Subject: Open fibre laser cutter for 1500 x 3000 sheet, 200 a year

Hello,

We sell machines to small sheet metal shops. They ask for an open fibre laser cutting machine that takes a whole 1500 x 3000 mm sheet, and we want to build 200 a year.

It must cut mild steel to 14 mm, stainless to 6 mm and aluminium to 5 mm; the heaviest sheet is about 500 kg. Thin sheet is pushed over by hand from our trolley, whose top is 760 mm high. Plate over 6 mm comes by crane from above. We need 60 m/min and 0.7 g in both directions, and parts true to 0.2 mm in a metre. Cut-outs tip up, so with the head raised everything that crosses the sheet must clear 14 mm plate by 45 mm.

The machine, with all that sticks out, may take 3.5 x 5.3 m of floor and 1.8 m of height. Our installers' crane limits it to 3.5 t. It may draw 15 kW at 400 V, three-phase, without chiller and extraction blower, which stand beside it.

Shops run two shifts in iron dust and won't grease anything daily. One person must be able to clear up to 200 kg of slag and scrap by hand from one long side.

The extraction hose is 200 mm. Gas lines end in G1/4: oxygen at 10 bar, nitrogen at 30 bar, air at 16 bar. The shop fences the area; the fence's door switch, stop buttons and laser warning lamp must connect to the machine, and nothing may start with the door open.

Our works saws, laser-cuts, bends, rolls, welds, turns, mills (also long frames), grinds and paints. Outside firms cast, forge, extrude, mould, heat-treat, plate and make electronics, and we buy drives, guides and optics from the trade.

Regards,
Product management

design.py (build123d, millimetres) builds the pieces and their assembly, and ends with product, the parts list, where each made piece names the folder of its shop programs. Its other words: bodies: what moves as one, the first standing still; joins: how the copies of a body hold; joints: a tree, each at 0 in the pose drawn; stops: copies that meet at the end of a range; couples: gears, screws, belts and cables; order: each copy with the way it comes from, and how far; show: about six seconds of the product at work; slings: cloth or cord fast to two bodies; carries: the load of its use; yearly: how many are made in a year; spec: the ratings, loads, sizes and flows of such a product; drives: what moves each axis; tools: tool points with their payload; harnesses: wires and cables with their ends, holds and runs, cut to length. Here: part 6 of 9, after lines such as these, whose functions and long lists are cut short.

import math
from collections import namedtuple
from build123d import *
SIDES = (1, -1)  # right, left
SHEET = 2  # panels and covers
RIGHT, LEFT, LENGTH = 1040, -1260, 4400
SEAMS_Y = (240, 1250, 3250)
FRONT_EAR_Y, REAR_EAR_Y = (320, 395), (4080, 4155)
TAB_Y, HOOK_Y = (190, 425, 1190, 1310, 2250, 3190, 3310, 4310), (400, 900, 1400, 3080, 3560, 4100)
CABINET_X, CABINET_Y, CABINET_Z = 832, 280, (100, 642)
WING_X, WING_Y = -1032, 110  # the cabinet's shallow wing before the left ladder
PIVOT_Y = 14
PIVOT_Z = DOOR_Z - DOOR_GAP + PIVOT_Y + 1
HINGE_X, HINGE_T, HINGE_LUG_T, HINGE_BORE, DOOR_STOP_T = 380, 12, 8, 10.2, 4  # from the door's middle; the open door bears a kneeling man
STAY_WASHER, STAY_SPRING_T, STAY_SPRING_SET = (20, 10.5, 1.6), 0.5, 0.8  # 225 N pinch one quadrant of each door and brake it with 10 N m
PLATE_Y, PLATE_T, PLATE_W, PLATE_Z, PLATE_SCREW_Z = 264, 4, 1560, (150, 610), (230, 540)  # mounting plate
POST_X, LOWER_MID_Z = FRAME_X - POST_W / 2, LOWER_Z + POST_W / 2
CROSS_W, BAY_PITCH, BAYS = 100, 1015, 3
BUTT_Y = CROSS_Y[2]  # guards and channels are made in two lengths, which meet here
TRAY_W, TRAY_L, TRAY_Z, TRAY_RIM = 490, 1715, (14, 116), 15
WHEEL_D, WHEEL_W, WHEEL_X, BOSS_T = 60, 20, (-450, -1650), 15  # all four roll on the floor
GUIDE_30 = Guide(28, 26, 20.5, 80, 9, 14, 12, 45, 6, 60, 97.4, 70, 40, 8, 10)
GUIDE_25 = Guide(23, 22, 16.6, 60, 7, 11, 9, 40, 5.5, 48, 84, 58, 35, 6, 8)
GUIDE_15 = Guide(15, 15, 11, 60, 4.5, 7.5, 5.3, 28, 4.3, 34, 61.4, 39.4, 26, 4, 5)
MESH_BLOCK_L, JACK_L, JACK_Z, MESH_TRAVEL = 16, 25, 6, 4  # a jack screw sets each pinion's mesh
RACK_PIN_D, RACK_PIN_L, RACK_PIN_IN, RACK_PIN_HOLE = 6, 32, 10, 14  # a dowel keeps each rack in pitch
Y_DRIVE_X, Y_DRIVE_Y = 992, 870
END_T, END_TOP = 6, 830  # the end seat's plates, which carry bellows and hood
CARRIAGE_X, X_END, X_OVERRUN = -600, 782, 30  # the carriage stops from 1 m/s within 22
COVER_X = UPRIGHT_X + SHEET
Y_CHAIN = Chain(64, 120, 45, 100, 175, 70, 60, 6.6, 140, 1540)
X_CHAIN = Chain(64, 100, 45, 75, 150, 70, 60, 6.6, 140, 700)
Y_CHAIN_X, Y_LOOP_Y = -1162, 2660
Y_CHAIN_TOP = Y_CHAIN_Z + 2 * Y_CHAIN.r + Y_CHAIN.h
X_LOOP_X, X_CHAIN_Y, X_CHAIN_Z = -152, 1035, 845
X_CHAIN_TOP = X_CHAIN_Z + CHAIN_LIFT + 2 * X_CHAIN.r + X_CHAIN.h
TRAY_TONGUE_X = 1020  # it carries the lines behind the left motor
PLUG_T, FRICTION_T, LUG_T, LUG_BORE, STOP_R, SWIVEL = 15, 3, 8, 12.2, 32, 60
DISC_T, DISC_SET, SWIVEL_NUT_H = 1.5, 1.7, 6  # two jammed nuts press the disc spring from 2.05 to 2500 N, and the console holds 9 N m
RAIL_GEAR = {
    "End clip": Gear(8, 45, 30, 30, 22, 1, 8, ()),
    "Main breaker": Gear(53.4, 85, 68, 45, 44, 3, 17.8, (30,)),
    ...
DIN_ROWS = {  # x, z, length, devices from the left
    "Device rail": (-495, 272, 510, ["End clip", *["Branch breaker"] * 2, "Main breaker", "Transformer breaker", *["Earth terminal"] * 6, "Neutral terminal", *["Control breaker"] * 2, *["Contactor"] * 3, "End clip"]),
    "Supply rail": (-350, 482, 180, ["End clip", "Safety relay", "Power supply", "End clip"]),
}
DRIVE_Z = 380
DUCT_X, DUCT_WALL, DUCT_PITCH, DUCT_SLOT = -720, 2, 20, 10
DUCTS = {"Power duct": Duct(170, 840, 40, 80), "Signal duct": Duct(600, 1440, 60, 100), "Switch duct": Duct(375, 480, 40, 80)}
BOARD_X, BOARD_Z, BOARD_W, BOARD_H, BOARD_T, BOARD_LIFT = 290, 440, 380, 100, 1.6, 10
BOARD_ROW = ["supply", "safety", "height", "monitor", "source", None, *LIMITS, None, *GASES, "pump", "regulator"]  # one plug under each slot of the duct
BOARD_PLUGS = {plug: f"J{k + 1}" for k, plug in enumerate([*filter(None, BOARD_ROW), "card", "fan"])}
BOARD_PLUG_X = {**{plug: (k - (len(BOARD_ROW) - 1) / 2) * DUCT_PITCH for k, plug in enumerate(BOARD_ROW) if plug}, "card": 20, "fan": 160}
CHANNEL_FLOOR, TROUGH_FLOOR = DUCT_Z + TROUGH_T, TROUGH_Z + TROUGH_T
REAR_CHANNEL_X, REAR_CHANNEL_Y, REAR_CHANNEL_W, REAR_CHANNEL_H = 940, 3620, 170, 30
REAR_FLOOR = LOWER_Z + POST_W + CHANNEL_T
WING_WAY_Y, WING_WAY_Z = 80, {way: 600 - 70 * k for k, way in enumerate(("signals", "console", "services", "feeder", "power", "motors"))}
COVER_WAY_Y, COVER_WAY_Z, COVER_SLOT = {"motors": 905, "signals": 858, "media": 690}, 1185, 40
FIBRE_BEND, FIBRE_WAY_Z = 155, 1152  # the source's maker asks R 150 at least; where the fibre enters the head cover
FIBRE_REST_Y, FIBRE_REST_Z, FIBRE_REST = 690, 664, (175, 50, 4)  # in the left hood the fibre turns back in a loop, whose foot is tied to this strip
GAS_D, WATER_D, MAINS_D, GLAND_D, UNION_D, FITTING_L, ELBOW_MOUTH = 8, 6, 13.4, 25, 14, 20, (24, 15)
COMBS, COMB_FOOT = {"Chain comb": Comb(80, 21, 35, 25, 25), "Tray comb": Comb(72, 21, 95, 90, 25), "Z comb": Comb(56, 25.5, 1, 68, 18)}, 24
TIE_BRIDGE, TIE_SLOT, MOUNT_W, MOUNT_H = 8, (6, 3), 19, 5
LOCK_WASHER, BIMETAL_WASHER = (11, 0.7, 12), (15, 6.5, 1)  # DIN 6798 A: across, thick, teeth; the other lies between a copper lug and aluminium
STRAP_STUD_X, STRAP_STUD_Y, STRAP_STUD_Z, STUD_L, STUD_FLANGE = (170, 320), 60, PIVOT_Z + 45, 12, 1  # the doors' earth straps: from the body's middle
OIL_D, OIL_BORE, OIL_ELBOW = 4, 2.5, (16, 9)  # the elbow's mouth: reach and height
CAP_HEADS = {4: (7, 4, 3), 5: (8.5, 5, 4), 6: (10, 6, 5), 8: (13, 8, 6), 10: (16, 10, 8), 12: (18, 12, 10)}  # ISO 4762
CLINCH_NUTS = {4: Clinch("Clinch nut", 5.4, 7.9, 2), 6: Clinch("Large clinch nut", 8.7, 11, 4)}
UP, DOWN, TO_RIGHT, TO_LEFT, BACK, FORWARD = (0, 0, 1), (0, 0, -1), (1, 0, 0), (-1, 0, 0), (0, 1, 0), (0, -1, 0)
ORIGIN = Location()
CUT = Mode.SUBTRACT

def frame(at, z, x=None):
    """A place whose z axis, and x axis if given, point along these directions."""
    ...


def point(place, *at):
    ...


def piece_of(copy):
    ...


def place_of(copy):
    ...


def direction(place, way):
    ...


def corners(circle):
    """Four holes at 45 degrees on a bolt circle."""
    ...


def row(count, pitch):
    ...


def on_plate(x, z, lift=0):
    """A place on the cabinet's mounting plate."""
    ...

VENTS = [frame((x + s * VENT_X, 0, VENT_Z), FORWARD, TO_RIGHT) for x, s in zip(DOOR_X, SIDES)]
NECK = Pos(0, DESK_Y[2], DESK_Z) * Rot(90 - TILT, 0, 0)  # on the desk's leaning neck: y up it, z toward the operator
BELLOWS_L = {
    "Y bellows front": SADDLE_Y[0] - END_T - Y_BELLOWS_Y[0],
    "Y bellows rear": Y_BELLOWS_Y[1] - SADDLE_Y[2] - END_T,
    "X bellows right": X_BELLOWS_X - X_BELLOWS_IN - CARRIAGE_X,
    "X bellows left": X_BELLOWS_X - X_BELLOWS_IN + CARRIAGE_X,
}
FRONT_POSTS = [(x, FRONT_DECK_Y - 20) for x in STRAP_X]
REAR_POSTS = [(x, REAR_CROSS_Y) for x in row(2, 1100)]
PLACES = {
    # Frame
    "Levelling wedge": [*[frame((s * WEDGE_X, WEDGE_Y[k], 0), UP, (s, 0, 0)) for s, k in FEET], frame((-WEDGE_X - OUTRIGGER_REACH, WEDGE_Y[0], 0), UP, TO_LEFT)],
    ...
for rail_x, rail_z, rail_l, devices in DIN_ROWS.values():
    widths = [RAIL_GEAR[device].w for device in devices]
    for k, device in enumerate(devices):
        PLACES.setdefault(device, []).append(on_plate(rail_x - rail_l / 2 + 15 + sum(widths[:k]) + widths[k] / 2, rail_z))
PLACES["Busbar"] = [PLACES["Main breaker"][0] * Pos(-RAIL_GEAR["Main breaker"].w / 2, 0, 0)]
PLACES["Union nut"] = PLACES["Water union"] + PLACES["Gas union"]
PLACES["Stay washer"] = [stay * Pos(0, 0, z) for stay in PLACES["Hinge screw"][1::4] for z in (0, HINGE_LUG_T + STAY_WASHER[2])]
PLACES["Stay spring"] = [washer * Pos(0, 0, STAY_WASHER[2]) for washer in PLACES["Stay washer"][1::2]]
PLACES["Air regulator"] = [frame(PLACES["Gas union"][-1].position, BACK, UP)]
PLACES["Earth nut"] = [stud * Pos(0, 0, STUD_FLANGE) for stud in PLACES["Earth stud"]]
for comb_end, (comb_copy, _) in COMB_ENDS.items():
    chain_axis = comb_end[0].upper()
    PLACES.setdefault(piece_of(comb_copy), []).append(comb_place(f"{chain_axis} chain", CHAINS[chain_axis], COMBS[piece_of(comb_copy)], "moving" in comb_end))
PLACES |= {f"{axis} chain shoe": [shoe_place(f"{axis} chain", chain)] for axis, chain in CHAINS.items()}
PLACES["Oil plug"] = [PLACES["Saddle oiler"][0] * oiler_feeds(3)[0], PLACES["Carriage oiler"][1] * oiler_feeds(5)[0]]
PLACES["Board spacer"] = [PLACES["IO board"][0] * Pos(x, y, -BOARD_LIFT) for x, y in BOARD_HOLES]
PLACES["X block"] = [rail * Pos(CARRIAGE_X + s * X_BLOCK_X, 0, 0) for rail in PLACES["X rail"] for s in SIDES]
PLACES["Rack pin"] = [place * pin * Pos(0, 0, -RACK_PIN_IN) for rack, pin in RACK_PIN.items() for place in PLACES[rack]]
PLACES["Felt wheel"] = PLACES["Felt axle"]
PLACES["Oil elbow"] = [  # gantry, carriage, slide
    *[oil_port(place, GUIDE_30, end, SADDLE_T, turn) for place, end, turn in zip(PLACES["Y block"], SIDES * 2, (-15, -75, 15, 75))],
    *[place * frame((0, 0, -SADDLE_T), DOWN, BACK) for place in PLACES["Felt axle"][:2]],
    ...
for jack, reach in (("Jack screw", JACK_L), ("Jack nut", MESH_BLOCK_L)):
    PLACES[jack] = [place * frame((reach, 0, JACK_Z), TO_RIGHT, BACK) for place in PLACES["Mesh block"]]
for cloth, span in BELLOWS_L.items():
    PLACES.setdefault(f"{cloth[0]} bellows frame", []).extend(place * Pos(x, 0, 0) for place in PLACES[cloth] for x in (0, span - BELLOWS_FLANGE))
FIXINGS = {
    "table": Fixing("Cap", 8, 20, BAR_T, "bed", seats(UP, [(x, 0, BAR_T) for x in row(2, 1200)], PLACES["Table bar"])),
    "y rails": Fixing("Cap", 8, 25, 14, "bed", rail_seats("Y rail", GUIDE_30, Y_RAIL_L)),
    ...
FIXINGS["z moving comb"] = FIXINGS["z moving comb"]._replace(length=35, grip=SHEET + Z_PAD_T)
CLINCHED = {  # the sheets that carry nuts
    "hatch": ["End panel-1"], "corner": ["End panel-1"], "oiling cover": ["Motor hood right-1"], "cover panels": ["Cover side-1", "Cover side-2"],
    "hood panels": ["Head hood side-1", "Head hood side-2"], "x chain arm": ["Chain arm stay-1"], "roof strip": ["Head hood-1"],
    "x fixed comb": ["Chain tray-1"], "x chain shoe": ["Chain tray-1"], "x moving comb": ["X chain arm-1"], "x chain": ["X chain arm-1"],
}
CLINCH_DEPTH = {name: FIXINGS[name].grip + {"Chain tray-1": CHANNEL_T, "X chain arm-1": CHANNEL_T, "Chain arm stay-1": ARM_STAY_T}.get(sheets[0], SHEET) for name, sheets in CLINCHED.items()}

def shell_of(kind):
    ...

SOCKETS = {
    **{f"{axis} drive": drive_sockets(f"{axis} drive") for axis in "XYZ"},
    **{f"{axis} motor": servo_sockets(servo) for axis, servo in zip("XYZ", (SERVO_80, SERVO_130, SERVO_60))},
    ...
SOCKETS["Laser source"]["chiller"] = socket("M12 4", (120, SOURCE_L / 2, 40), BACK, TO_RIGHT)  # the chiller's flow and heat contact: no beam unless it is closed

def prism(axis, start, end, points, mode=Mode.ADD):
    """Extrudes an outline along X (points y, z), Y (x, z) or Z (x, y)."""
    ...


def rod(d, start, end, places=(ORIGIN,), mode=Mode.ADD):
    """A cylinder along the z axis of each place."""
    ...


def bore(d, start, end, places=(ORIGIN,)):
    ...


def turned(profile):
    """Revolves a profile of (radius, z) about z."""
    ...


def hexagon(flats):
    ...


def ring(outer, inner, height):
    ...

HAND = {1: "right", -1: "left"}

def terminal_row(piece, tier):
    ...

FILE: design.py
def make_jack_screw():
    with BuildPart() as part:
        turned([(0, -JACK_L), (2.4, -JACK_L), (3, 0.6 - JACK_L), (3, 0), (0, 0)])
        prism("Z", -3.5, 0, hexagon(3), CUT)
    return part.part


def hexagon_nut(d, flats, height, collar=0):
    with BuildPart() as part:
        prism("Z", 0, height, hexagon(flats))
        rod(0.9 * flats, 0, height + collar)
        bore(d, 0, height + collar)
    return part.part


def make_jack_nut():
    return hexagon_nut(6, 10, 5.2)


def make_earth_nut():
    return hexagon_nut(6, 10, 5.2, 1.8)


def make_bimetal_washer():
    return ring(*BIMETAL_WASHER)


def make_swivel_nut():
    return hexagon_nut(12, 18, SWIVEL_NUT_H)


def make_earth_stud():
    """ISO 13918 PT."""
    with BuildPart() as part:
        rod(7.5, 0, STUD_FLANGE)
        rod(6, 0, STUD_L)
    return part.part


def make_clinch_nut(m):
    _, hole, d, h = CLINCH_NUTS[m]
    with BuildPart() as part:
        turned([(m / 2, -0.9), (hole / 2, -0.9), (hole / 2, 0), (d / 2, 0), (d / 2, h), (m / 2, h)])
    return part.part


HINGE_SCREW, AXLE_SCREW = (10, 12, 8, 13, 7), (10, WHEEL_W, 8, 13, 7)


def shoulder_screw(d, length, thread, thread_l, head_h):
    """ISO 7379, about the end of its shoulder."""
    with BuildPart() as part:
        rod(thread, -thread_l, 0)
        rod(d, 0, length)
        rod(CAP_HEADS[d][0], length, length + head_h)
        prism("Z", length + 0.3 * d, length + d, hexagon(d / 2), CUT)
    return part.part


def make_hinge_screw():
    return shoulder_screw(*HINGE_SCREW)


def make_axle_screw():
    return shoulder_screw(*AXLE_SCREW)


def dowel(d, length):
    with BuildPart() as part:
        rod(d, 0, length)
        chamfer(part.edges().filter_by(GeomType.CIRCLE), 0.4)
    return part.part


def make_beam_dowel():
    return dowel(8, 30)


def make_rack_pin():
    return dowel(RACK_PIN_D, RACK_PIN_L)


def make_friction_washer():
    return ring(37, 13, FRICTION_T)


def disc_spring(outer, inner, t, height):
    with BuildPart() as part:  # as set
        turned([(outer / 2, 0), (outer / 2, t), (inner / 2, height), (inner / 2, height - t)])
    return part.part


def make_disc_spring():
    return disc_spring(25, 12.2, DISC_T, DISC_SET)  # DIN 2093 A 25


def make_stay_spring():
    return disc_spring(STAY_WASHER[0], HINGE_BORE, STAY_SPRING_T, STAY_SPRING_SET)


def make_stay_washer():
    return ring(*STAY_WASHER)


# ---------------------------------------------------------------- Copies, joins and order


def screw_name(fixing):
    return f"{fixing.head} screw M{fixing.d}x{fixing.length}"


SCREWS = {}  # the copies of each screwed joint
for joint_name, fixing in FIXINGS.items():
    same = PLACES.setdefault(screw_name(fixing), [])
    SCREWS[joint_name] = [f"{screw_name(fixing)}-{len(same) + k + 1}" for k in range(len(fixing.places))]
    same += fixing.places
NUTS = {}  # the clinch nuts of each screwed joint
for joint_name in CLINCHED:
    fixing = FIXINGS[joint_name]
    same = PLACES.setdefault(CLINCH_NUTS[fixing.d].piece, [])
    NUTS[joint_name] = [f"{CLINCH_NUTS[fixing.d].piece}-{len(same) + k + 1}" for k in range(len(fixing.places))]
    same += [place * frame((0, 0, -CLINCH_DEPTH[joint_name]), DOWN) for place in fixing.places]


def placed(piece, shape):
    return [place * shape for place in PLACES[piece]]


def every(*pieces):
    return [f"{piece}-{k + 1}" for piece in pieces for k in range(len(PLACES[piece]))]


def share(items, k, n):
    """The k-th of n equal shares."""
    return items[k * len(items) // n:(k + 1) * len(items) // n]


def of(k, n, *pieces):
    """The copies that belong to the k-th of n like sub-assemblies."""
    return [copy for piece in pieces for copy in share(every(piece), k, n)]


def joined(kind, these, those):
    return [[a, b, kind] for a in these for b in those]


def paired(kind, these, those):
    return [[a, b, kind] for a, b in zip(these, those)]


def put(copies, way=None, travel=300):
    return {"put": copies, "from": list(way), "travel": travel} if way else {"put": copies}


def led(copies, *moves):
    return {"put": copies, "path": [list(move) for move in moves]}


def built(name, steps, way, travel):
    """Built aside, then put on."""
    return [{"group": name, "steps": steps}, put([f"@{name}"], way, travel)]


def screwed(*names, part=(0, 1)):
    """Steps that drive the screws of these joints, each along its axis."""
    steps = []
    for name in names:
        ways = {}
        for copy, place in share(list(zip(SCREWS[name], FIXINGS[name].places)), *part):
            ways.setdefault(tuple(round(v, 5) for v in direction(place, UP)), []).append(copy)
        steps += [put(copies, way, FIXINGS[name].length + 12) for way, copies in ways.items()]
    return steps


def clinched(*names):
    """Steps that press in the nuts of these joints, sheet by sheet."""
    sheets = [(name, k, len(CLINCHED[name])) for name in names for k in range(len(CLINCHED[name]))]
    return [put(share(NUTS[name], k, n), direction(share(FIXINGS[name].places, k, n)[0], DOWN), 10) for name, k, n in sheets]


def stuck(*hosts, travel=20):
    """Steps that stick the tie mounts on these copies."""
    return [put([mount], direction(place, UP), travel) for (mount, host), place in zip(MOUNTS.items(), PLACES["Tie mount"]) if host in hosts]


def rail_screwed(axis, guide, shift):
    """The blocks are pushed along the rail for the screws under them."""
    name, blocks = f"{axis.lower()} rails", f"{axis} block"
    screws = dict(zip(SCREWS[name], FIXINGS[name].places))
    under = [copy for copy, place in screws.items() if any((place.position - other.position).length < guide.block_l / 2 + guide.head for other in PLACES[blocks])]
    steps = []
    for step in screwed(name):
        steps.append({**step, "put": [copy for copy in step["put"] if copy not in under]})
        steps.append({**step, "put": [copy for copy in step["put"] if copy in under], "aside": {copy: list(shift) for copy in every(blocks)}})
    return steps


def flange_screwed(name, k, n):
    """Under a reducer's motor plate the screws come in from the side."""
    screws = share(list(zip(SCREWS[name], FIXINGS[name].places)), k, n)
    middle = sum((place.position for _, place in screws), Vector()) / len(screws)
    return [led([copy], direction(place, UP) * (FIXINGS[name].length + 2), (place.position - middle) * 2) for copy, place in screws]


HANDS = list(enumerate(zip(SIDES, ("right", "left"))))
UPPER_TUBES = every("Front upper tube", "Upper cross tube", "Manifold", "Rear upper tube")
LOWER_TUBES = every("Front lower tube", "Lower cross tube", "Shelf tube")
BELLOWS_UNITS = [[cloth, *share(every("Y bellows frame", "X bellows frame"), k, 6)] for k, cloth in enumerate(every(*BELLOWS_L))]
GANTRY_FRAMES = [unit[end] for unit, end in zip(BELLOWS_UNITS, (2, 2, 1, 1, 2, 1))]
OIL_ELBOWS = every("Oil elbow")
DOOR_SEALS = [every(f"Door seal {hand}") for hand in HAND.values()]
DUCT_LIDS = [f"{duct} lid-1" for duct in DUCTS]
(FLOOR_STUDS, DOOR_STUDS), (FLOOR_NUTS, DOOR_NUTS) = [[of(k, 2, piece) for k in range(2)] for piece in ("Earth stud", "Earth nut")]


def frame_joins():
    legs, soles = every("Leg", "Outrigger"), every("Foot plate")
    joins = paired("weld", legs, soles) + paired("rests", soles, every("Levelling wedge"))
    for k, (_, hand) in HANDS:
        joins += joined("weld", share(legs, k, 2) + of(k, 2, "Post", "Lower cap") + LOWER_TUBES + every("Drawer runner", "Rear channel"), [f"Lower tube {hand}-1"])
        joins += joined("weld", of(k, 2, "Post", "Top cap", "Duct cap", "Manifold end", "Bellows anchor", "Bellows strip") + every(f"Rail pad {hand}", "Front upper tube", "Upper cross tube", "Rear upper tube"), [f"Top tube {hand}-1"])
    joins += joined("weld", every("Manifold end", "Fume pipe", "Spark wall"), ["Manifold-1"]) + joined("weld", ["Console stub-1"], ["Top tube left-1", "Stub plate-1"]) + [["Partition-1", "Service plate-1", "weld"]]
    under_guard = [UPPER_TUBES[k] for k in (1, 3, 4)]
    under_posts = UPPER_TUBES[:1] * len(FRONT_POSTS) + under_guard * 2 + ["Rear upper tube-1"] * len(REAR_POSTS)
    joins += paired("weld", every("Deck post"), under_posts) + joined("weld", every("Ball post", "Guard bracket"), UPPER_TUBES[:1]) + joined("weld", every("Butt post"), UPPER_TUBES[2:3])
    joins += paired("weld", every("Lifting lug"), every("Top tube right", "Top tube left", "Manifold", "Manifold"))
    for bay, spine in enumerate(every("Spine")):
        joins += joined("weld", [spine], UPPER_TUBES[bay:bay + 2])
        for k, (side, hand) in HANDS:
            ends, sides = of(2 * bay + k, 2 * BAYS, "Hopper front", "Hopper rear"), of(2 * bay + k, 2 * BAYS, "Hopper side")
            joins += joined("weld", ends, sides) + paired("weld", ends + sides[::side], [*UPPER_TUBES[bay:bay + 2], f"Top tube {hand}-1", spine])
    return joins + joined("weld", every("Slat comb"), every("Table bar")) + joined("rests", every("Slat"), every("Slat comb"))


def cover_joins():
    joins = joined("weld", every("Cabinet", "Cabinet side right", "Cabinet side left", "Lintel", "Sill", "Jamb", "Deck tab", "Deck strap"), ["Front shell-1"])
    joins += joined("weld", every("Cabinet side right", "Cabinet side left", "Deck strap", "Sill", "Hinge arm") + FLOOR_STUDS, ["Cabinet-1"])
    joins += joined("weld", every("Door stop", "Jamb"), ["Lintel-1"]) + joined("weld", every("Hinge arm", "Jamb"), ["Sill-1"]) + [["Sill seal-1", "Sill-1", "glue"]]
    joins += paired("glue", every("Stay washer")[::2], every("Hinge arm")[::2])
    joins += [[clip, rail, "clamp"] for k, rail in enumerate(every(*DIN_ROWS)) for clip in of(k, 2, "End clip")] + joined("clamp", ["Busbar-1"], every("Main breaker", "Branch breaker", "Transformer breaker"))
    joins += paired("snap", DUCT_LIDS, every(*DUCTS)) + joined("snap", every("Grommet"), ["Cabinet side left-1"]) + [["Line seal-1", "Cover panel left-1", "glue"]]
    joins += joined("snap", every("Small grommet"), ["End panel-1"]) + [["Post grommet-1", "Arm post-1", "snap"]] + [[mount, host, "glue"] for mount, host in MOUNTS.items()]
    flank = every("Front shell", "Front panel right", "Middle panel right", "Rear panel right")
    joins += paired("weld", every("Panel tab", "Panel hook"), [flank[sum(y > seam for seam in SEAMS_Y)] for y in TAB_Y + HOOK_Y])
    joins += paired("snap", every("Filter fan", "Outlet filter"), every("Door right", "Door left"))
    for k, (_, hand) in HANDS:
        shell = every(*[f"{piece} {hand}" for piece in ("Hood front", "Hood", "Hood step", "Motor hood", "Hood back")])
        joins += paired("weld", shell, shell[1:]) + joined("weld", every(f"Band rib {hand}") + of(k, 2, "Band bar"), [f"Band {hand}-1"])
        joins += joined("weld", [*of(k, 2, "Hinge lug"), DOOR_STUDS[k]], [f"Door {hand}-1"]) + joined("glue", DOOR_SEALS[k], [f"Door {hand}-1"])
    for k in range(BAYS):
        joins += joined("weld", of(k, BAYS, "Drawer end", "Drawer front", "Axle boss"), of(k, BAYS, "Drawer tray"))
    joins += [[nut, sheet, "press"] for name, sheets in CLINCHED.items() for k, sheet in enumerate(sheets) for nut in share(NUTS[name], k, len(sheets))]
    arm = every("Arm plate", "Arm tube", "Arm elbow", "Arm post", "Post plug")
    joins += paired("weld", every("Drawer handle"), every("Drawer front")) + joined("weld", every("Cover side"), ["Head cover-1"]) + paired("weld", arm, arm[1:])
    joins += joined("weld", every("Head hood side"), ["Head hood-1"]) + joined("weld", every("Chain arm rib"), ["X chain arm-1"]) + [[*every("Chain arm rib"), "weld"]]
    return joins + [["Swivel lug-1", "Desk-1", "weld"]] + joined("rests", every("Keyboard", "Mouse"), ["Desk-1"])

def drive_joins():
    joins = paired("weld", every("Pedestal"), every("Beam seat")) + paired("press", every("Rack pin"), every("Y rack", "X rack"))
    for k, (_, hand) in HANDS:
        joins += joined("weld", of(k, 2, "Pedestal", "Saddle end") + every(f"Saddle skirt {hand}"), [f"Saddle {hand}-1"]) + joined("press", of(k, 2, "Beam dowel"), of(k, 2, "Beam seat"))
    joins += joined("weld", every("Tray arm", "Tray end"), ["Chain tray-1"]) + [[cloth, end, "glue"] for cloth, *ends in BELLOWS_UNITS for end in ends] + [["Gauge pointer-1", "Gauge-1", "press"]]
    joins += paired("clamp", every("Y reducer hub", "X reducer hub"), every("Y motor shaft", "X motor shaft")) + joined("clamp", ["Coupling-1"], ["Z motor shaft-1", "Ball screw-1"])
    joins += paired("clamp", every("Oil plug", "Fibre plug"), ["Saddle oiler-1", "Carriage oiler-2", "Cutting head-1"])  # held by compression rings and by a bayonet
    return joins + [["Fibre rest-1", "Saddle skirt left-1", "weld"], ["Free support bearing-1", "Ball screw-1", "press"]]


def frame_order():
    steps = [put(["Lower tube right-1"]), put(LOWER_TUBES, TO_LEFT), put(["Lower tube left-1"], TO_LEFT), put(every("Leg", "Outrigger", "Drawer runner"), DOWN), put(every("Foot plate"), DOWN)]
    steps += [put(every("Post", "Rear channel"), UP), put(every("Top tube right", "Top tube left"), UP), put(every("Front upper tube", "Upper cross tube"), UP)]
    steps += built("manifold", [put(["Manifold-1"]), put(["Manifold end-1"], TO_RIGHT), put(["Manifold end-2"], TO_LEFT), put(["Fume pipe-1"], BACK)], UP, 500)
    steps += [put(every("Rear upper tube", "Spine"), UP), put(every("Lower cap")[::2] + every("Top cap"), FORWARD), put(every("Lower cap")[1::2] + every("Duct cap"), BACK)]
    for k in range(2 * BAYS):
        front, rear, right, left = of(k, 2 * BAYS, "Hopper front", "Hopper rear", "Hopper side")
        steps += built(f"hopper {k + 1}", [put([front]), put([right], TO_RIGHT), put([left], TO_LEFT), put([rear], BACK, 500)], UP, 600)
    steps += [put(every("Rail pad right", "Rail pad left", "Bellows anchor", "Bellows strip", "Deck post", "Butt post", "Guard bracket", "Spark wall", "Ball post", "Lifting lug"), UP), put(["Console stub-1"], TO_LEFT), put(["Stub plate-1"], TO_LEFT)]
    return steps + [put(every("Levelling wedge"), DOWN)]


def bed_order():
    steps = [put(of(k, 2, "Y rail", "Y block"), UP) for k in range(2)] + [put(every("Y rack")[::2], UP), put(every("Y rack")[1::2] + every("Y dog"), UP)]
    steps += rail_screwed("Y", GUIDE_30, (0, 150, 0)) + screwed("y racks", "y dogs") + [put(every("Rack pin")[:-1], UP, 50)]
    for k, place in enumerate(PLACES["Y buffer"]):
        steps += built(f"stop {k + 1}", [put(of(k, 4, "Y stop")), put(of(k, 4, "Y buffer"), direction(place, UP))], UP, 300)
    steps += screwed("y stops") + built("table", [put(["Table bar-1"]), put(every("Slat comb"), UP), put(every("Table bar")[1:], DOWN)], UP, 300) + screwed("table") + [put(every("Slat"), UP)]
    steps += [put(every("Chain trough", "Front trough", "Cable channel", "Front channel"), TO_LEFT)] + screwed("channels") + [led(["Laser source-1"], (0, 0, 40), (0, -140, 0), (0, 0, 600))] + screwed("source")
    shell = [put(["Front shell-1"]), put(every("Lintel", "Sill"), BACK), put(every("Door stop", "Jamb"), BACK), put(["Panel tab-1"], BACK), put(every("Deck tab"), UP)]
    shell += built("cabinet", [put(["Cabinet-1"]), put(every("Cabinet side right", "Cabinet side left", "Hinge arm") + FLOOR_STUDS, FORWARD)], BACK, 400) + [put(every("Deck strap"), UP)]
    steps += built("front", shell + [put(every("Grommet"), TO_LEFT, 20), *stuck("Cabinet-1", travel=150), *stuck("Cabinet side left-1")], FORWARD, 500) + screwed("shell", "hook pegs")
    for panel in every("Front panel right", "Middle panel right", "Rear panel right"):
        tabs = [copy for copy, other, _ in cover_joins() if other == panel]
        steps += [{"group": panel.lower(), "steps": [put([panel]), put(tabs, TO_LEFT)]}, led([f"@{panel.lower()}"], (0, 0, 8), (300, 0, 0))]
    tilted = {**led(["Mounting plate-1"], (0, 0, 100), (0, -400, 0)), "turn": {"at": [0, PLATE_Y, PLATE_Z[0]], "axis": list(TO_RIGHT), "angle": 45}}
    return steps + screwed("tabs") + [put(every("Plate spacer"), FORWARD, 400), tilted] + screwed("plate", "frame earth")


def services_order():
    steps = [led([f"{duct}-1"], (0, -20, 0), (0, 0, DRIVE_Z - DUCTS[duct].z), (0, -400, 0)) for duct in ("Power duct", "Signal duct")]
    stock = {device: iter(every(device)) for device in RAIL_GEAR}
    for rail, (_, _, length, devices) in DIN_ROWS.items():
        gear = [put([next(stock[device])], TO_RIGHT, length + 50) for device in devices] + [put(["Busbar-1"], DOWN, 30)] * ("Main breaker" in devices)
        steps += built(rail.lower(), [put(every(rail)), *gear], FORWARD, 400)
    steps += [put(["Switch duct-1"], FORWARD, 400)] + screwed("ducts")
    steps += [put(every("Y drive", "X drive", "Z drive", "Computer", "Height controller", "Board spacer"), FORWARD, 400), put(["IO board-1"], FORWARD, 400)] + screwed("device rails", "board") + [put(SCREWS["units"], FORWARD, 400)]
    steps += [put(every("Reset button", "Reset button head"), TO_LEFT), led(["Reset button nut-1"], (60, 0, 0), (0, 0, 300))]
    steps += [led(["Main switch-1"], (50, 0, 0), (0, 0, 300)), put(every("Main switch plate", "Main switch knob"), TO_LEFT)] + screwed("main switch")
    steps += [put(of(0, 2, "Stop button", "Stop button head"), TO_LEFT), led(["Stop button nut-1"], (60, 0, 0), (0, 0, 300))]
    steps += [{"group": "service plate", "steps": [put(["Service plate-1"]), put(["Partition-1"], UP)]}]
    steps += [led(copies, (0, 0, 20), (0, -100, 0), (0, 0, 600)) for copies in (["@service plate"], SCREWS["service plate"])]
    steps += [led(["Flow switch-1"], (0, 0, 20), (0, -40, 0), (0, 0, 600)), put(every("Transformer", "Oxygen regulator", "Valve block"), UP, 600)]
    steps += screwed("service units", "valve block") + [put(every("Gas valve"), UP, 600)]
    return steps + [put([copy], direction(place, UP), 20) for copy, place in zip(every("Gas fitting"), PLACES["Gas fitting"])] + stuck("Mounting plate-1", "Console stub-1", "Rear upper tube-1")


def drive_order(axis, k, n, name, plural=""):
    """A reducer with its plate, pinion and motor."""
    low = axis.lower()
    steps = [put(of(k, n, f"{axis} reducer", f"{axis} reducer shaft", f"{axis} reducer hub")), put(of(k, n, f"{axis} reducer plate"), DOWN)] + flange_screwed(f"{low} reducer{plural}", k, n)
    steps += [put(of(k, n, f"{axis} pinion"), DOWN)] + screwed(f"{name} pinion") + [put(of(k, n, f"{axis} motor", f"{axis} motor shaft"), UP)]
    steps += screwed(f"{low} motor{plural}", part=(k, n)) + [put(SCREWS[f"{name} rotor"], direction(FIXINGS[f"{name} rotor"].places[0], UP), 100)]
    return built(f"{low} drive {k + 1}", steps, UP, 600) + screwed(f"{low} plate{plural}", part=(k, n))


def gantry_order():
    steps = []
    for k, (side, hand) in HANDS:
        front, rear = of(k, 2, "Saddle end")
        seat = [put([f"Saddle {hand}-1"]), put(of(k, 2, "Pedestal"), UP), put(of(k, 2, "Beam seat"), UP), put([front], FORWARD), put([rear], BACK), put(every(f"Saddle skirt {hand}"), DOWN)]
        seat += [put(["Fibre rest-1"], TO_LEFT)] * (side < 0)
        seat += [put(of(k, 2, "Beam dowel"), UP), put(OIL_ELBOWS[2 * k:2 * k + 2] + [OIL_ELBOWS[4 + k]], UP, 20), put(of(k, 3, "Felt axle", "Felt wheel"), DOWN)]
        steps += built(f"end seat {hand}", seat, UP, 400) + screwed("y blocks", part=(k, 2))
    arm = [put(["Chain comb-2"]), put(["Y chain arm-1"], UP), *screwed("y moving comb", "gantry earth")]
    steps += [put(["Chain comb-1"], UP), *screwed("y fixed comb"), put(every("Y chain", "Y chain shoe"), UP, 600), put(SCREWS["y chain shoe"], UP, 80)] + built("y chain arm", arm, UP, 400) + screwed("y chain arm") + [put(SCREWS["y chain"], DOWN, 80)]
    steps += [put(every("Saddle oiler"), UP), put(["Oil plug-1"], UP)] + screwed("saddle oilers") + stuck("Saddle right-1", "Saddle left-1")
    steps += [put(every("Sensor spacer"), TO_RIGHT, 200), led(of(0, 3, "Limit sensor"), (0, 0, 45), (200, 0, 0)), put(["Beam-1"], UP)] + screwed("beam") + [put(of(0, 2, "X rail", "X block"), UP), put(of(1, 2, "X rail", "X block"), FORWARD), put(every("X rack", "X stop", "X dog"), UP)]
    steps += rail_screwed("X", GUIDE_25, (230, 0, 0)) + screwed("x rack", "x stops", "x dogs") + [put(["Rack pin-5"], UP, 50), put(["Buffer-1"], TO_LEFT, 50), put(["Buffer-2"], TO_RIGHT, 50)]
    tray = [put(["Chain tray-1"]), *clinched("x fixed comb", "x chain shoe"), put(every("Tray arm", "Tray end"), DOWN), put(["Tray comb-1"], UP), *screwed("x fixed comb")]
    steps += [{"group": "chain tray", "steps": tray}, led(["@chain tray"], (0, 30, 0), (0, 0, 400))] + screwed("tray arms") + [put(every("Mesh block")[:2], UP, 600)] + screwed("y mesh")
    for k, (side, hand) in HANDS:
        steps += drive_order("Y", k, 2, hand, "s") + [put([copy], (side, 0, 0), 30) for copy in of(k, 3, "Jack screw", "Jack nut")]
    return steps + stuck("Y reducer-1", "Pedestal-1")


def carriage_order():
    top = [put(["Top plate-1"]), put(OIL_ELBOWS[6:8] + OIL_ELBOWS[10:11], UP), put(every("Gusset", "Gas block", "Cover bar") + ["Mesh block-3"] + of(1, 3, "Limit sensor"), UP), put(["Chain arm stay-1"], UP)] + screwed("gussets", "gas block", "cover bar", "x mesh")
    top += [put(of(2, 3, "Felt axle", "Felt wheel"), DOWN), put(["Gas elbow-1"], UP), put(["Gas elbow-2"], FORWARD)]
    top += clinched("x chain arm") + [put(["Bimetal washer-1"], UP, 30)] + screwed("carriage earth") + stuck("Gas block-1", "Chain arm stay-1")
    steps = built("top plate", top, UP, 300) + [put(["Upright plate-1"], FORWARD)] + screwed("x blocks", "upright") + [put(of(2, 3, "Limit sensor"), BACK, 50)]
    steps += built("z chain post", [put(["Z chain post-1"]), put(["Z comb-1"], BACK), *screwed("z fixed comb"), *stuck("Z chain post-1")], UP, 400) + screwed("z chain post") + drive_order("X", 0, 1, "x") + [put(["Jack nut-3"], UP), put(["Jack screw-3"], BACK, 60)]
    screw = [put(every("Ball screw", "Ball nut")), put(["Nut housing-1"], DOWN)] + screwed("ball nut") + [put(OIL_ELBOWS[-1:], direction(PLACES["Oil elbow"][-1], UP), 30)]
    screw += [put(every("Fixed support", "Fixed support inner"), UP), put(every("Free support", "Free support bearing"), DOWN), put(["Coupling-1"], UP)]
    steps += [put(every("Z stop pin"), FORWARD)] + [put(of(k, 2, "Z rail", "Z block"), FORWARD) for k in range(2)] + rail_screwed("Z", GUIDE_15, (0, 0, 64)) + built("z screw", screw, FORWARD, 300) + screwed("supports")
    steps += [put(["Z motor plate-1"], UP)] + screwed("z motor plate") + [put(every("Z motor", "Z motor shaft"), UP)] + screwed("z motor", "coupling")
    steps += [put(["Z slide-1"], FORWARD)] + screwed("z blocks", "nut housing") + [put(["Z dog-1"], TO_LEFT, 100)] + screwed("z dog")
    steps += [put(["Z chain arm-1"], FORWARD), put(["Z chain pad-1"], FORWARD), put(["Z comb-2"], FORWARD)] + screwed("z chain arm", "z moving comb")
    steps += [put(["Carriage oiler-1"], UP), put(["Carriage oiler-2"] + OIL_ELBOWS[8:10] + OIL_ELBOWS[11:15], FORWARD), put(["Oil plug-2"], UP)] + screwed("carriage oiler", "slide oiler")
    steps += [put(["Pinion guard-1"], DOWN, 50)] + screwed("pinion guard")
    for k, (side, hand) in HANDS:
        cloth = [put(BELLOWS_UNITS[4 + k]), put(of(k, 2, "Carriage end"), (-side, 0, 0))] + screwed("x bellows", part=(1 - k, 2))
        steps += [{"group": f"x bellows {hand}", "steps": cloth}, led([f"@x bellows {hand}"], (4 * side, 0, 0), (0, 0, 500))]
    return steps + [put(of(k, 2, "X bellows anchor"), (side, 0, 0), 30) for k, side in enumerate(SIDES)] + screwed("x anchor feet", "carriage ends", "x anchors")


def deck_order():
    steps = [put(unit, UP, 800) for unit in BELLOWS_UNITS[:4]]
    for k, (side, _) in HANDS:
        steps += [led(share(SCREWS["y anchors"], k, 2), (0, -14 * side, 0), (0, 0, 300)), led(share(SCREWS["y bellows"], k, 4), (0, 14, 0), (300 * side, 0, 0))]
        steps += [led(share(SCREWS["y bellows"], 2 + k, 4), (0, -14, 0), (0, 0, 22), (0, -70, 0), (400 * side, 0, 0))]
    steps += [led(every("Front guard right", "Front guard left"), (0, 0, 2), (0, LENGTH, 0)), put(every("Guard right", "Guard left"), UP)] + screwed("guards")
    ways = [put(every("Mains gland", "Water union", "Gas union", "Small grommet", "Guard socket"), BACK, 50), put(every("Gland nut", "Union nut", "Guard socket nut"), FORWARD, 50)]
    ways += [put(of(1, 2, "Stop button", "Stop button head"), BACK, 80), put(["Stop button nut-2"], FORWARD, 80)]
    steps += built("end panel", [put(["End panel-1"]), *clinched("hatch", "corner"), *ways], BACK, 300) + screwed("end panel") + [put(every("Hatch", "Duct cover", "Oil pump", "Air regulator"), BACK)] + screwed("hatch", "duct covers", "oil pump")
    steps += [led(["Front deck-1"], (0, 0, 110), (0, -500, 0)), put(["Nose-1"], FORWARD)] + screwed("front deck", "straps")
    return steps + [put(every(piece), FORWARD, 400) for piece in ("Ball plate", "Loading ball")] + screwed("balls")


def sided(shell, piece, screws):
    """Steps that weld both sides to a part of the head cover."""
    for (k, (side, hand)), nuts in zip(HANDS, clinched(screws)):
        shell += built(f"{piece.lower()} {hand}", [put(of(k, 2, piece)), nuts], (side, 0, 0), 300)
    return shell


def head_cover_order():
    cover = sided([put(["Head cover-1"])], "Cover side", "cover panels")
    steps = [put(every("Z chain", "Z chain shoe"), UP), put(SCREWS["z chain shoe"], BACK, 100), put(SCREWS["z chain"], FORWARD, 100)]
    steps += built("head cover", cover + stuck("Head cover-1", travel=130), BACK, 600) + screwed("cover") + [put(every("Gauge", "Gauge dial", "Gauge pointer"), TO_RIGHT, 100)]
    return steps + [put(every("X chain", "X chain shoe"), UP, 600), put(SCREWS["x chain shoe"], UP, 80)]


def head_order():
    """The fibre's capped plug has been led from the source through the trough and all three chains. The head is plugged lying, so that no dust falls in, and the fibre is tied last."""
    steps = built("head", [put(every(*HEAD_PIECES)), put(["Fibre plug-1"], UP, 100)], FORWARD, 300)
    steps += [led(share(SCREWS["head"], k, 2), (0, -28, 0), (200 * side, 0, 0)) for k, side in enumerate(SIDES)]
    steps += built("head hood", sided([put(["Head hood-1"]), *clinched("roof strip")], "Head hood side", "hood panels"), FORWARD, 600) + screwed("head hood")
    return steps + [put(["Roof strip-1"], TO_RIGHT)] + screwed("roof strip")


def closing_order():
    """What is shut once the harnesses are laid."""
    steps = [led([lid], (0, h - 189, 0), (0, 0, DRIVE_Z - z), (0, -300, 0)) for lid, (z, *_, h) in zip(DUCT_LIDS, DUCTS.values())]
    steps += [put(["Cover panel right-1"], TO_RIGHT, 100), {"group": "left cover panel", "steps": [put(["Cover panel left-1"]), put(["Line seal-1"], TO_LEFT)]}]
    steps += [led(["@left cover panel"], (-4, 0, 0), (0, -800, 0))] + screwed("cover panels", "hood panels")
    steps += [put(every("Front panel left", "Middle panel left", "Rear panel left"), TO_LEFT), put(["Rear deck-1"], UP)] + screwed("panels", "corner", "rear deck")
    for k, (side, hand) in HANDS:
        front, rear = every(f"Band rib {hand}")
        shell = [put([f"Hood front {hand}-1"])] + [put([f"{piece} {hand}-1"], BACK) for piece in ("Hood", "Hood step", "Motor hood", "Hood back")] + clinched("oiling cover") * (side > 0)
        shell += built(f"band {hand}", [put([f"Band {hand}-1"]), put(of(k, 2, "Band bar"), (-side, 0, 0)), put([front], FORWARD), put([rear], BACK)], (side, 0, 0), 300) + screwed("bands", part=(k, 2))
        steps += built(f"hood {hand}", shell, UP, 600)
    steps[-1]["aside"] = {"X chain-1": [50, 0, 0]}  # its moving end isn't screwed on yet
    steps += built("x chain arm", [put(["X chain arm-1"]), *[put([rib], UP) for rib in every("Chain arm rib")], *clinched("x moving comb", "x chain"), put(["Chain comb-3"], DOWN), *screwed("x moving comb")], UP, 300) + screwed("x chain arm") + [put(SCREWS["x chain"], DOWN, 80)]
    return steps + screwed("hoods") + [put(["Oiling cover-1"], UP)] + screwed("oiling cover")


def door_order():
    steps = [led(FLOOR_NUTS, (0, 0, 100), (0, -300, 0)), {**put(["Sill seal-1"]), "in_place": "threaded"}]  # the strip is fed in under the hinges' knuckles
    swing = {"at": [0, PIVOT_Y, PIVOT_Z], "axis": list(TO_RIGHT), "angle": 30}
    for k, (_, hand) in HANDS:
        leaf = [put([f"Door {hand}-1"]), put([*of(k, 2, "Hinge lug"), DOOR_STUDS[k]], BACK), put([*DOOR_SEALS[k], DOOR_NUTS[k]], BACK), *stuck(f"Door {hand}-1")]
        leaf += [put(of(2 * k + n, 4, "Lock barrel", "Lock plug"), FORWARD) for n in range(2)] + [put(of(k, 2, "Lock nut"), BACK, 60)]
        steps.append(led(of(k, 2, "Stay washer")[:1], (-20, 0, 0), (0, -300, 0)))
        steps += [{"group": f"door {hand}", "steps": leaf}, {**led([f"@door {hand}"], (0, -200, 40)), "turn": swing}]
        for copies, way in ((of(k, 2, "Stay washer", "Stay spring", "Hinge screw")[1:], UP), (of(k, 2, "Lock cam"), DOWN)):
            for copy, place in zip(copies, map(place_of, copies)):
                to_vent = VENTS[k].position - place.position
                steps.append(led([copy], direction(place, way) * 27, (0, 0, to_vent.Z), (to_vent.X, 0, 0), (0, -300, 0)))
    steps.append(put(every("Filter fan", "Outlet filter"), FORWARD))
    for k in range(BAYS):
        cart = [put(of(k, BAYS, "Drawer tray")), put(of(k, BAYS, "Drawer end"), TO_LEFT), put(of(k, BAYS, "Drawer front"), TO_RIGHT), put(of(k, BAYS, "Drawer handle"), TO_RIGHT)]
        cart += [put(of(k, BAYS, piece)[n::2], way) for piece in ("Axle boss", "Drawer wheel", "Axle screw") for n, way in enumerate((BACK, FORWARD))]
        steps += built(f"drawer {k + 1}", cart, TO_RIGHT, TRAY_L + 200)
    return steps


def console_order():
    arm = [put(["Arm plate-1"]), put(["Arm tube-1"], TO_LEFT), put(["Arm elbow-1"], TO_LEFT), put(["Arm post-1"], UP)]
    arm += built("post plug", [put(["Post plug-1"]), *screwed("swivel")], UP, 300) + screwed("swivel stop") + [put(["Post grommet-1"], TO_LEFT)]
    steps = built("arm", arm, TO_LEFT, 300) + screwed("arm") + [put(["Friction washer-1"], UP)] + built("desk", [put(["Desk-1"]), put(["Swivel lug-1"], BACK), *stuck("Desk-1")], UP, 300)
    steps += [put([copy], UP, 40) for copy in every("Disc spring", "Swivel nut")]
    return steps + [put(every("Monitor"), direction(NECK, UP))] + screwed("monitor") + [put(every("Keyboard", "Mouse"), FORWARD)]


# ---------------------------------------------------------------- Wiring and hoses

Cable = namedtuple("Cable", "kind d colours", defaults=[()])
PHASES, EARTH, CORES = ("brown", "black", "grey"), "green-yellow", ("white", "brown", "green", "yellow", "grey", "pink", "blue", "red")
MAINS_CABLE, SOURCE_CABLE = Cable("4x6 cable", MAINS_D, (*PHASES, EARTH)), Cable("4x2.5 cable", 9.6, (*PHASES, EARTH))
PRIMARY_CABLE, SECONDARY_CABLE = Cable("3x2.5 cable", 8.5, (*PHASES[:2], EARTH)), Cable("2x2.5 cable", 8.3, ("brown", "blue"))
MOTOR_CABLES = {
    "Y": Cable("4x1.5 screened chain cable", 8.5, (*PHASES, EARTH)),
    "X": Cable("4x0.75 screened chain cable", 6.9, (*PHASES, EARTH)),
    "Z": Cable("6x0.75 screened chain cable", 8.1, (*PHASES, EARTH, "red", "white")),
}
ENCODER_CABLE, FOCUS_CABLE = Cable("6x0.25 screened chain cable", 6.1, CORES), Cable("8x0.25 screened chain cable", 6.8, CORES)
SENSOR_CABLE, COIL_CABLE, STOP_CABLE = Cable("3x0.25 chain cable", 4.3, ("brown", "blue", "black")), Cable("2x0.5 flex cable", 5, ("brown", "blue")), Cable("4x0.5 cable", 5.7, CORES)
REGULATOR_CABLE, BEAM_CABLE = Cable("3x0.25 screened cable", 4.8, ("brown", "blue", "white")), Cable("5x0.25 screened cable", 5.7, CORES)
GUARD_CABLE = Cable("6x0.25 cable", 5.4, CORES)
PROBE_CABLE, BUS_CABLE, CARD_CABLE, VIDEO_CABLE, USB_CABLE = Cable("coax", 4), Cable("Cat6", 6), Cable("screened data cable", 8), Cable("HDMI cable", 6), Cable("USB cable", 4.5)
FIBRE, GAS_HOSE, WATER_HOSE, OIL_TUBE = Cable("fibre", 7), Cable("PA hose 8x5", GAS_D), Cable("PU hose 6x4", WATER_D), Cable("PA hose 4x2.5", OIL_D)

LANE_X = {"power": -1234, "mains": -1210, "media": Y_CHAIN_X - 25, "signals": Y_CHAIN_X, "motors": Y_CHAIN_X + 25, "services": -1100}  # along the left flank
REAR_LANE_Y = {"services": REAR_CHANNEL_Y - 50, "media": REAR_CHANNEL_Y, "power": REAR_CHANNEL_Y + 50}
TRAY_LANE_Z, TRAY_TIE_X = {"motors": X_CHAIN_Z + 37, "signals": X_CHAIN_Z + 19}, row(6, 344)  # on the chain tray's front
TIE_Y = list(range(380, 4300, 420))
WIRE_BEND, CABLE_BEND, WIDEST_BEND, EXIT_LIFT = 20, 80, 130, 66
AXES = [("Y", 1, 2, 5.4), ("Y", 2, 1, 5.4), ("X", 1, 1, 4.4), ("Z", 1, 1, 2.8)]  # drive, motor, amps
HARNESSES, TIES, MOUNTS, DUCT_EXITS = [], [], {}, []


def listed(vector):
    return [round(v, 3) for v in vector]


def swept(corners, widest):
    """Points along a line that rounds each corner as widely as its legs allow, and its length."""
    legs = [b - a for a, b in zip(corners, corners[1:])]
    halves = [0, *[math.radians(a.get_angle(b)) / 2 for a, b in zip(legs, legs[1:])], 0]
    room = [leg.length / max(math.tan(a) + math.tan(b), 0.001) for leg, a, b in zip(legs, halves, halves[1:])]
    points, length = [corners[0]], sum(leg.length for leg in legs)
    for k, (at, half) in enumerate(zip(corners[1:-1], halves[1:])):
        radius, before, after = min(*room[k:k + 2], widest), legs[k].normalized(), legs[k + 1].normalized()
        reach = radius * math.tan(half)
        length -= 2 * (reach - radius * half)
        for spot in (at - before * reach, at + (after - before) * (reach / (2 + 2 * math.cos(half))), at + after * reach):
            points += [spot] * (min((spot - points[-1]).length, (spot - corners[-1]).length) > 8)
    return points[1:], length


class Harness:
    """Ends and holds are its nodes. A run leads from node to node round corners, and each line finds its way along the runs."""

    def __init__(self, name, after="Mouse-1", bend=WIDEST_BEND):
        self.name, self.after, self.bend = name, after, bend
        self.ends, self.holds, self.nodes, self.runs, self.wires, self.cables, self.lines = {}, {}, {}, [], [], [], []
        HARNESSES.append(self)

    def end(self, copy, label, by, mouth, stand=0, **more):
        name = f"{copy.lower().replace('-', ' ')} {label}".strip()
        self.ends[name] = {"on": copy, "by": by, "at": listed(mouth.position), "out": listed(direction(mouth, UP)), "row": listed(direction(mouth, TO_RIGHT)), **more}
        self.nodes[name] = (point(mouth, 0, 0, stand), direction(mouth, UP), Vector())
        return name

    def plug(self, copy, label, angled=None):
        kind, mouth = SOCKETS[piece_of(copy)][label]
        mouth, shell = place_of(copy) * mouth, shell_of(kind)
        name = self.end(copy, label.replace("_", " "), kind, mouth, shell.stand, keyed="labels and lead lengths", fitted_in_place=kind.startswith(("D-sub 9", "pluggable")))
        if angled:
            way = Vector(angled).normalized()
            self.ends[name] |= {"exit": listed(way), "row": listed(way.cross(direction(mouth, UP)))}
            self.nodes[name] = (point(mouth, 0, 0, 0.6 * shell.stand) + way * ((shell.h or shell.w) / 2 + 2), way, Vector())
        return name

    def board(self, plug):
        name, side = f"board {plug}", 1 if plug in BOARD_ROW else -1
        self.ends[name] = {"board": "IO board-1", "ref": BOARD_PLUGS[plug], "out": [0, 0, side], "keyed": "coding pins", "fitted_in_place": True}
        self.nodes[name] = (point(PLACES["IO board"][0], BOARD_PLUG_X[plug], side * (BOARD_H / 2 + 10), BOARD_T + 4), Vector(0, 0, side), Vector())
        return name

    def clamps(self, copy, side, tier=0, group=0):
        """A row of terminals on top of a rail device, or under it. The safety relay has a group of four to each side of the middle one."""
        gear = terminal_row(piece_of(copy), tier)
        mouth = place_of(copy) * frame((4 * group * gear.pitch, side * gear.h / 2, gear.tiers[tier]), (0, side, 0), TO_RIGHT)
        return self.end(copy, "rear " * tier + ("top" if side > 0 else "bottom") + (f" {HAND[group]}" if group else ""), "ferrule", mouth, 5, pitch=gear.pitch)

    def earth(self, copy, label, screw, out):
        name = self.end(copy, label, "ring M6", frame(screw.position, out, direction(screw, UP)))
        self.nodes[name] = (point(screw, 0, 0, 3) + Vector(out) * 11, Vector(out), Vector())
        return name

    def fitting(self, copy, mouth=ORIGIN, label=""):
        return self.end(copy, label, "fitting", place_of(copy) * mouth)

    def strip(self, name, duct, lane):
        """A cable's jacket ends just inside a duct."""
        at = on_plate(DUCT_X + 50, DUCTS[duct].z + lane[0], lane[1]).position
        self.ends[name], self.nodes[name] = {"by": "strip", "at": listed(at), "along": list(TO_RIGHT)}, (at, Vector(TO_RIGHT), Vector())
        return name

    def fork(self, at, along, normal=(0, 0, 0), **held):
        name = f"{'tie' if held else 'fork'} {len(self.holds) + 1}"
        self.holds[name], self.nodes[name] = held, (Vector(at), Vector(along), Vector(normal))
        return name

    def tie(self, copy, at, along, normal=UP):
        TIES.append((copy, frame(at, normal, along)))
        return self.fork(at, along, normal, tie=copy)

    def mount(self, host, at, along, normal):
        place, copy = frame(at, normal, along), f"Tie mount-{len(MOUNTS) + 1}"
        PLACES.setdefault("Tie mount", []).append(place)
        MOUNTS[copy] = host
        return self.fork(point(place, 0, 0, MOUNT_H), along, normal, tie=copy)

    def run(self, *via, **how):
        stops = [k for k, item in enumerate(via) if isinstance(item, str)]
        self.runs += [(via[a], [Vector(corner) for corner in via[a + 1:b]], via[b], how) for a, b in zip(stops, stops[1:])]

    def chain(self, chain, across, *copies):
        """Ties on the combs at a chain's fixed and moving end."""
        places, combs = [place_of(copy) for copy in copies], [COMBS[piece_of(copy)] for copy in copies]
        ties = [self.fork(point(place, 0, side * across, comb.h), direction(place, TO_RIGHT), direction(place, UP), tie=copy) for copy, place, comb, side in zip(copies, places, combs, SIDES)]
        self.run(*ties, straight=chain.fixed + chain.moving + sum(chain.bracket + comb.gap for comb in combs))
        return ties

    def ducted(self, duct, lane, sources, loads, bend=WIRE_BEND):
        """A trunk in one lane (off the middle, and off the plate) of a wiring duct, and a branch through its wall to each node."""
        y, z, stops, trunk = PLATE_Y - lane[1], DUCTS[duct].z + lane[0], {}, []
        for node in sources + loads:
            at, out, _ = self.nodes[node]
            x, lean, exit_y = round(at.X / DUCT_PITCH) * DUCT_PITCH, 1 if node in sources else -1, max(at.Y, PLATE_Y - EXIT_LIFT)
            wall = DUCTS[duct].z - out.Z * DUCTS[duct].w / 2
            if at.X < DUCT_X:
                branch = [(DUCT_X - 60, y, z), (DUCT_X - 60, at.Y, at.Z)]
            elif out.X > 0.5:
                branch, lean = [], 0
            elif exit_y > at.Y:
                x = (at.X // DUCT_PITCH - 1) * DUCT_PITCH
                branch = [(x, exit_y, z), (x, exit_y, wall - out.Z * 0.4 * bend), at + out * (0.25 * bend + 6)]
            elif bend == WIRE_BEND:
                branch = [(x, exit_y, z)] + [(x, exit_y, wall - out.Z * 4), at + out * 10] * (abs(x - at.X) > 0.5)
            elif "board" in self.ends[node]:
                branch = [(x + lean * 0.4 * bend, y, z), (x, exit_y, z)]
            else:
                x, branch = at.X, [(at.X + lean * 0.7 * bend, y, z), (at.X, exit_y, z)]
                DUCT_EXITS.append((duct, x + lean * DUCT_SLOT / 2 - DUCT_X, -round(out.Z)))
            stops.setdefault(round(x + lean * bend), []).append([*branch, node])
        for k, (x, branches) in enumerate(sorted(stops.items())):
            if len(branches) == 1 and k in (0, len(stops) - 1):
                trunk += branches[0][::1 if k else -1]
            else:
                trunk.append(self.fork((x, y, z), TO_RIGHT))
                for branch in branches:
                    self.run(trunk[-1], *branch)
        self.run(*trunk, duct=duct)

    def wire(self, net, start, end, size, colour, amps):
        self.wires.append([net, start, end, f"{size} mm2 {colour}", amps])
        self.lines.append((start.split(".")[0], end.split(".")[0], 2 + 1.1 * math.sqrt(size), False))

    def cable(self, cable, start, end, nets=(), amps=(), pins=range(1, 9)):
        """Its cores leave pins 1, 2, 3 and so on of the start."""
        cores = [[net, str(k + 1), str(pin), colour, load] for k, (net, pin, colour, load) in enumerate(zip(nets, pins, cable.colours, amps))]
        self.cables.append({"kind": cable.kind, "d": cable.d, "from": start, "to": end, **({"cores": cores} if cores else {})})
        self.lines.append((start, end, cable.d, True))

    def single(self, cable, *via):
        self.run(*via)
        self.cable(cable, via[0], via[-1])

    def made_up(self, step, *nodes):
        """These are plugged or tied at a step of their own."""
        for node in nodes:
            (self.ends | self.holds)[node]["after"] = step

    def way(self, start, goal, behind=None):
        if start == goal:
            return [goal]
        neighbours = [{a: b, b: a}[start] for a, _, b, _ in self.runs if start in (a, b) and behind not in (a, b)]
        return next(([start, *rest] for rest in (self.way(node, goal, start) for node in neighbours) if rest), [])

    def sheet(self):
        lines, middle, runs = [(self.way(start, end), d, springy) for start, end, d, springy in self.lines], {}, []
        for node, (at, _, normal) in self.nodes.items():
            sizes = [d for way, d, _ in lines if node in way]
            middle[node] = at + normal * (math.hypot(*sizes) * (0.6 if len(sizes) > 1 else 0.5))
        for start, corners, end, how in self.runs:
            if "straight" in how:
                loop = math.pi / 2 * abs((middle[end] - middle[start]).dot(self.nodes[start][2]))
                runs.append({"via": [start, round(how["straight"] + loop), end], "chain": True})
                continue
            path, direct = [middle[start], *corners, middle[end]], (middle[end] - middle[start]).length
            for node in (start, end):  # a line leaves its node straight
                way, leg = self.nodes[node][1], path[1] - path[0]
                way = way if "out" in self.ends.get(node, ()) or way.dot(leg) > 0 else -way
                if corners and way.get_angle(leg) < 15:
                    path[1] = path[0] + way * way.dot(leg)
                elif way.get_angle(leg) > 1:
                    path.insert(1, path[0] + way * (leg.length / 3 if corners else 0.26 * direct))
                path.reverse()
            (points, length), inside, cut = swept(path, self.bend), [springy for way, _, springy in lines if start in way and end in way], 0
            if "duct" in how and path[-1].X - max(path[0].X, DUCT_X) > 0.6 * length:
                laid, points = {"in": f"{how['duct']}-1"}, path[1:-1]
            elif not any(inside) and "slack" not in how:
                laid, points = {"dressed": True}, path[1:-1]
            else:
                laid, cut = {"cover": "ties"} if len(inside) > 3 else {}, round(length + 0.05, 1) if "taut" in how else math.ceil(length + how.get("slack", 0))
            runs.append({"via": [start, cut, *[[round(v, 1) for v in spot] for spot in points], end], **laid})
        holds = {name: {**held, "at": listed(middle[name]), "along": listed(self.nodes[name][1])} for name, held in self.holds.items()}
        return {"name": self.name, "after": self.after, "ends": self.ends, "holds": holds, "runs": runs, "wires": self.wires, "cables": self.cables}


def wing_way(harness, way):
    """The tie in the cabinet's wing, and the corners that lead from it out through a grommet."""
    z = WING_WAY_Z[way]
    return [harness.mount("Cabinet side left-1", (-CABINET_X - 13, WING_Y - SHEET, z - 20), TO_RIGHT, FORWARD), (WING_X + 140, WING_WAY_Y, z - 20), (WING_X + 50, WING_WAY_Y, z)]


def flank_ties(harness, way, start, end, floor=CHANNEL_FLOOR):
    pieces = ("Front channel-1", "Cable channel-1") if floor == CHANNEL_FLOOR else ("Front trough-1", "Chain trough-1")
    first = TIE_Y[0] if floor == CHANNEL_FLOOR else FRONT_EAR_Y[1] + 85  # behind the deck's apron
    return [harness.tie(pieces[y > BUTT_Y], (LANE_X[way], max(y, first), floor), BACK) for y in TIE_Y[start:end]]


def rear_ties(harness, way, *places):
    """Over the lower tube into the rear channel."""
    x, y = LANE_X[way], REAR_LANE_Y[way]
    return [(x, y - 200, CHANNEL_FLOOR), (x, y, REAR_FLOOR + 25), (-POST_X, y, REAR_FLOOR)], [harness.tie("Rear channel-1", (at, y, REAR_FLOOR), TO_RIGHT) for at in places]


def gantry_way(harness, way):
    """Through the Y chain, round the left motor, through the X chain and back under its arm."""
    x, across = LANE_X[way], Y_CHAIN_X - LANE_X[way]
    y, turn_y, low, high = X_CHAIN_Y + across - 14, Y_DRIVE_Y - 30, END_TOP - 75, Y_CHAIN_TOP - Y_CHAIN.h / 2
    y_fixed, y_moving = harness.chain(Y_CHAIN, across, "Chain comb-1", "Chain comb-2")
    tongue = harness.tie("Chain tray-1", (15 - TRAY_TONGUE_X, y, X_CHAIN_Z), TO_RIGHT)
    tray = harness.tie("Chain tray-1", (-745, X_CHAIN_Y + across, X_CHAIN_Z), TO_RIGHT)
    x_fixed, x_moving = harness.chain(X_CHAIN, across, "Tray comb-1", "Chain comb-3")
    loop = [(x, turn_y, high), (x, turn_y, low)]
    if way == "media":
        turn_y, low = FIBRE_REST_Y - FIBRE_BEND - 5, FIBRE_REST_Z + 9
        crown, rest = low + 2 * FIBRE_BEND, harness.tie("Fibre rest-1", (x, FIBRE_REST_Y, FIBRE_REST_Z), BACK)
        loop = [(x, Y_DRIVE_Y + 70, high), (x, FIBRE_REST_Y + 30, crown), (x, turn_y, crown), (x, turn_y, low), rest, (x, FIBRE_REST_Y + 70, low)]
    harness.run(y_moving, *loop, (x, y, X_CHAIN_Z - 10), tongue, tray)
    harness.run(tray, (-645, X_CHAIN_Y + across, X_CHAIN_Z + X_CHAIN.h / 2), x_fixed, taut=True)
    arm = harness.tie("X chain arm-1", (CARRIAGE_X - (340 if way == "media" else 220), COVER_WAY_Y[way], X_CHAIN_TOP), TO_RIGHT, DOWN)
    turn_x = place_of("Chain comb-3").position.X - min((X_CHAIN_Y + across - COVER_WAY_Y[way]) / 2, harness.bend)
    harness.run(x_moving, (turn_x, X_CHAIN_Y + across, COVER_WAY_Z), (turn_x, COVER_WAY_Y[way], COVER_WAY_Z + 15), arm)
    harness.made_up("Chain comb-2", y_moving)
    harness.made_up("Tray comb-1", tongue)
    harness.made_up("@x chain arm", x_moving, arm)
    return y_fixed, y_moving, tongue, [arm, *in_carriage(*[(-COVER_X - x, COVER_WAY_Y[way], COVER_WAY_Z + z) for x, z in ((80, 20), (30, 0))])]
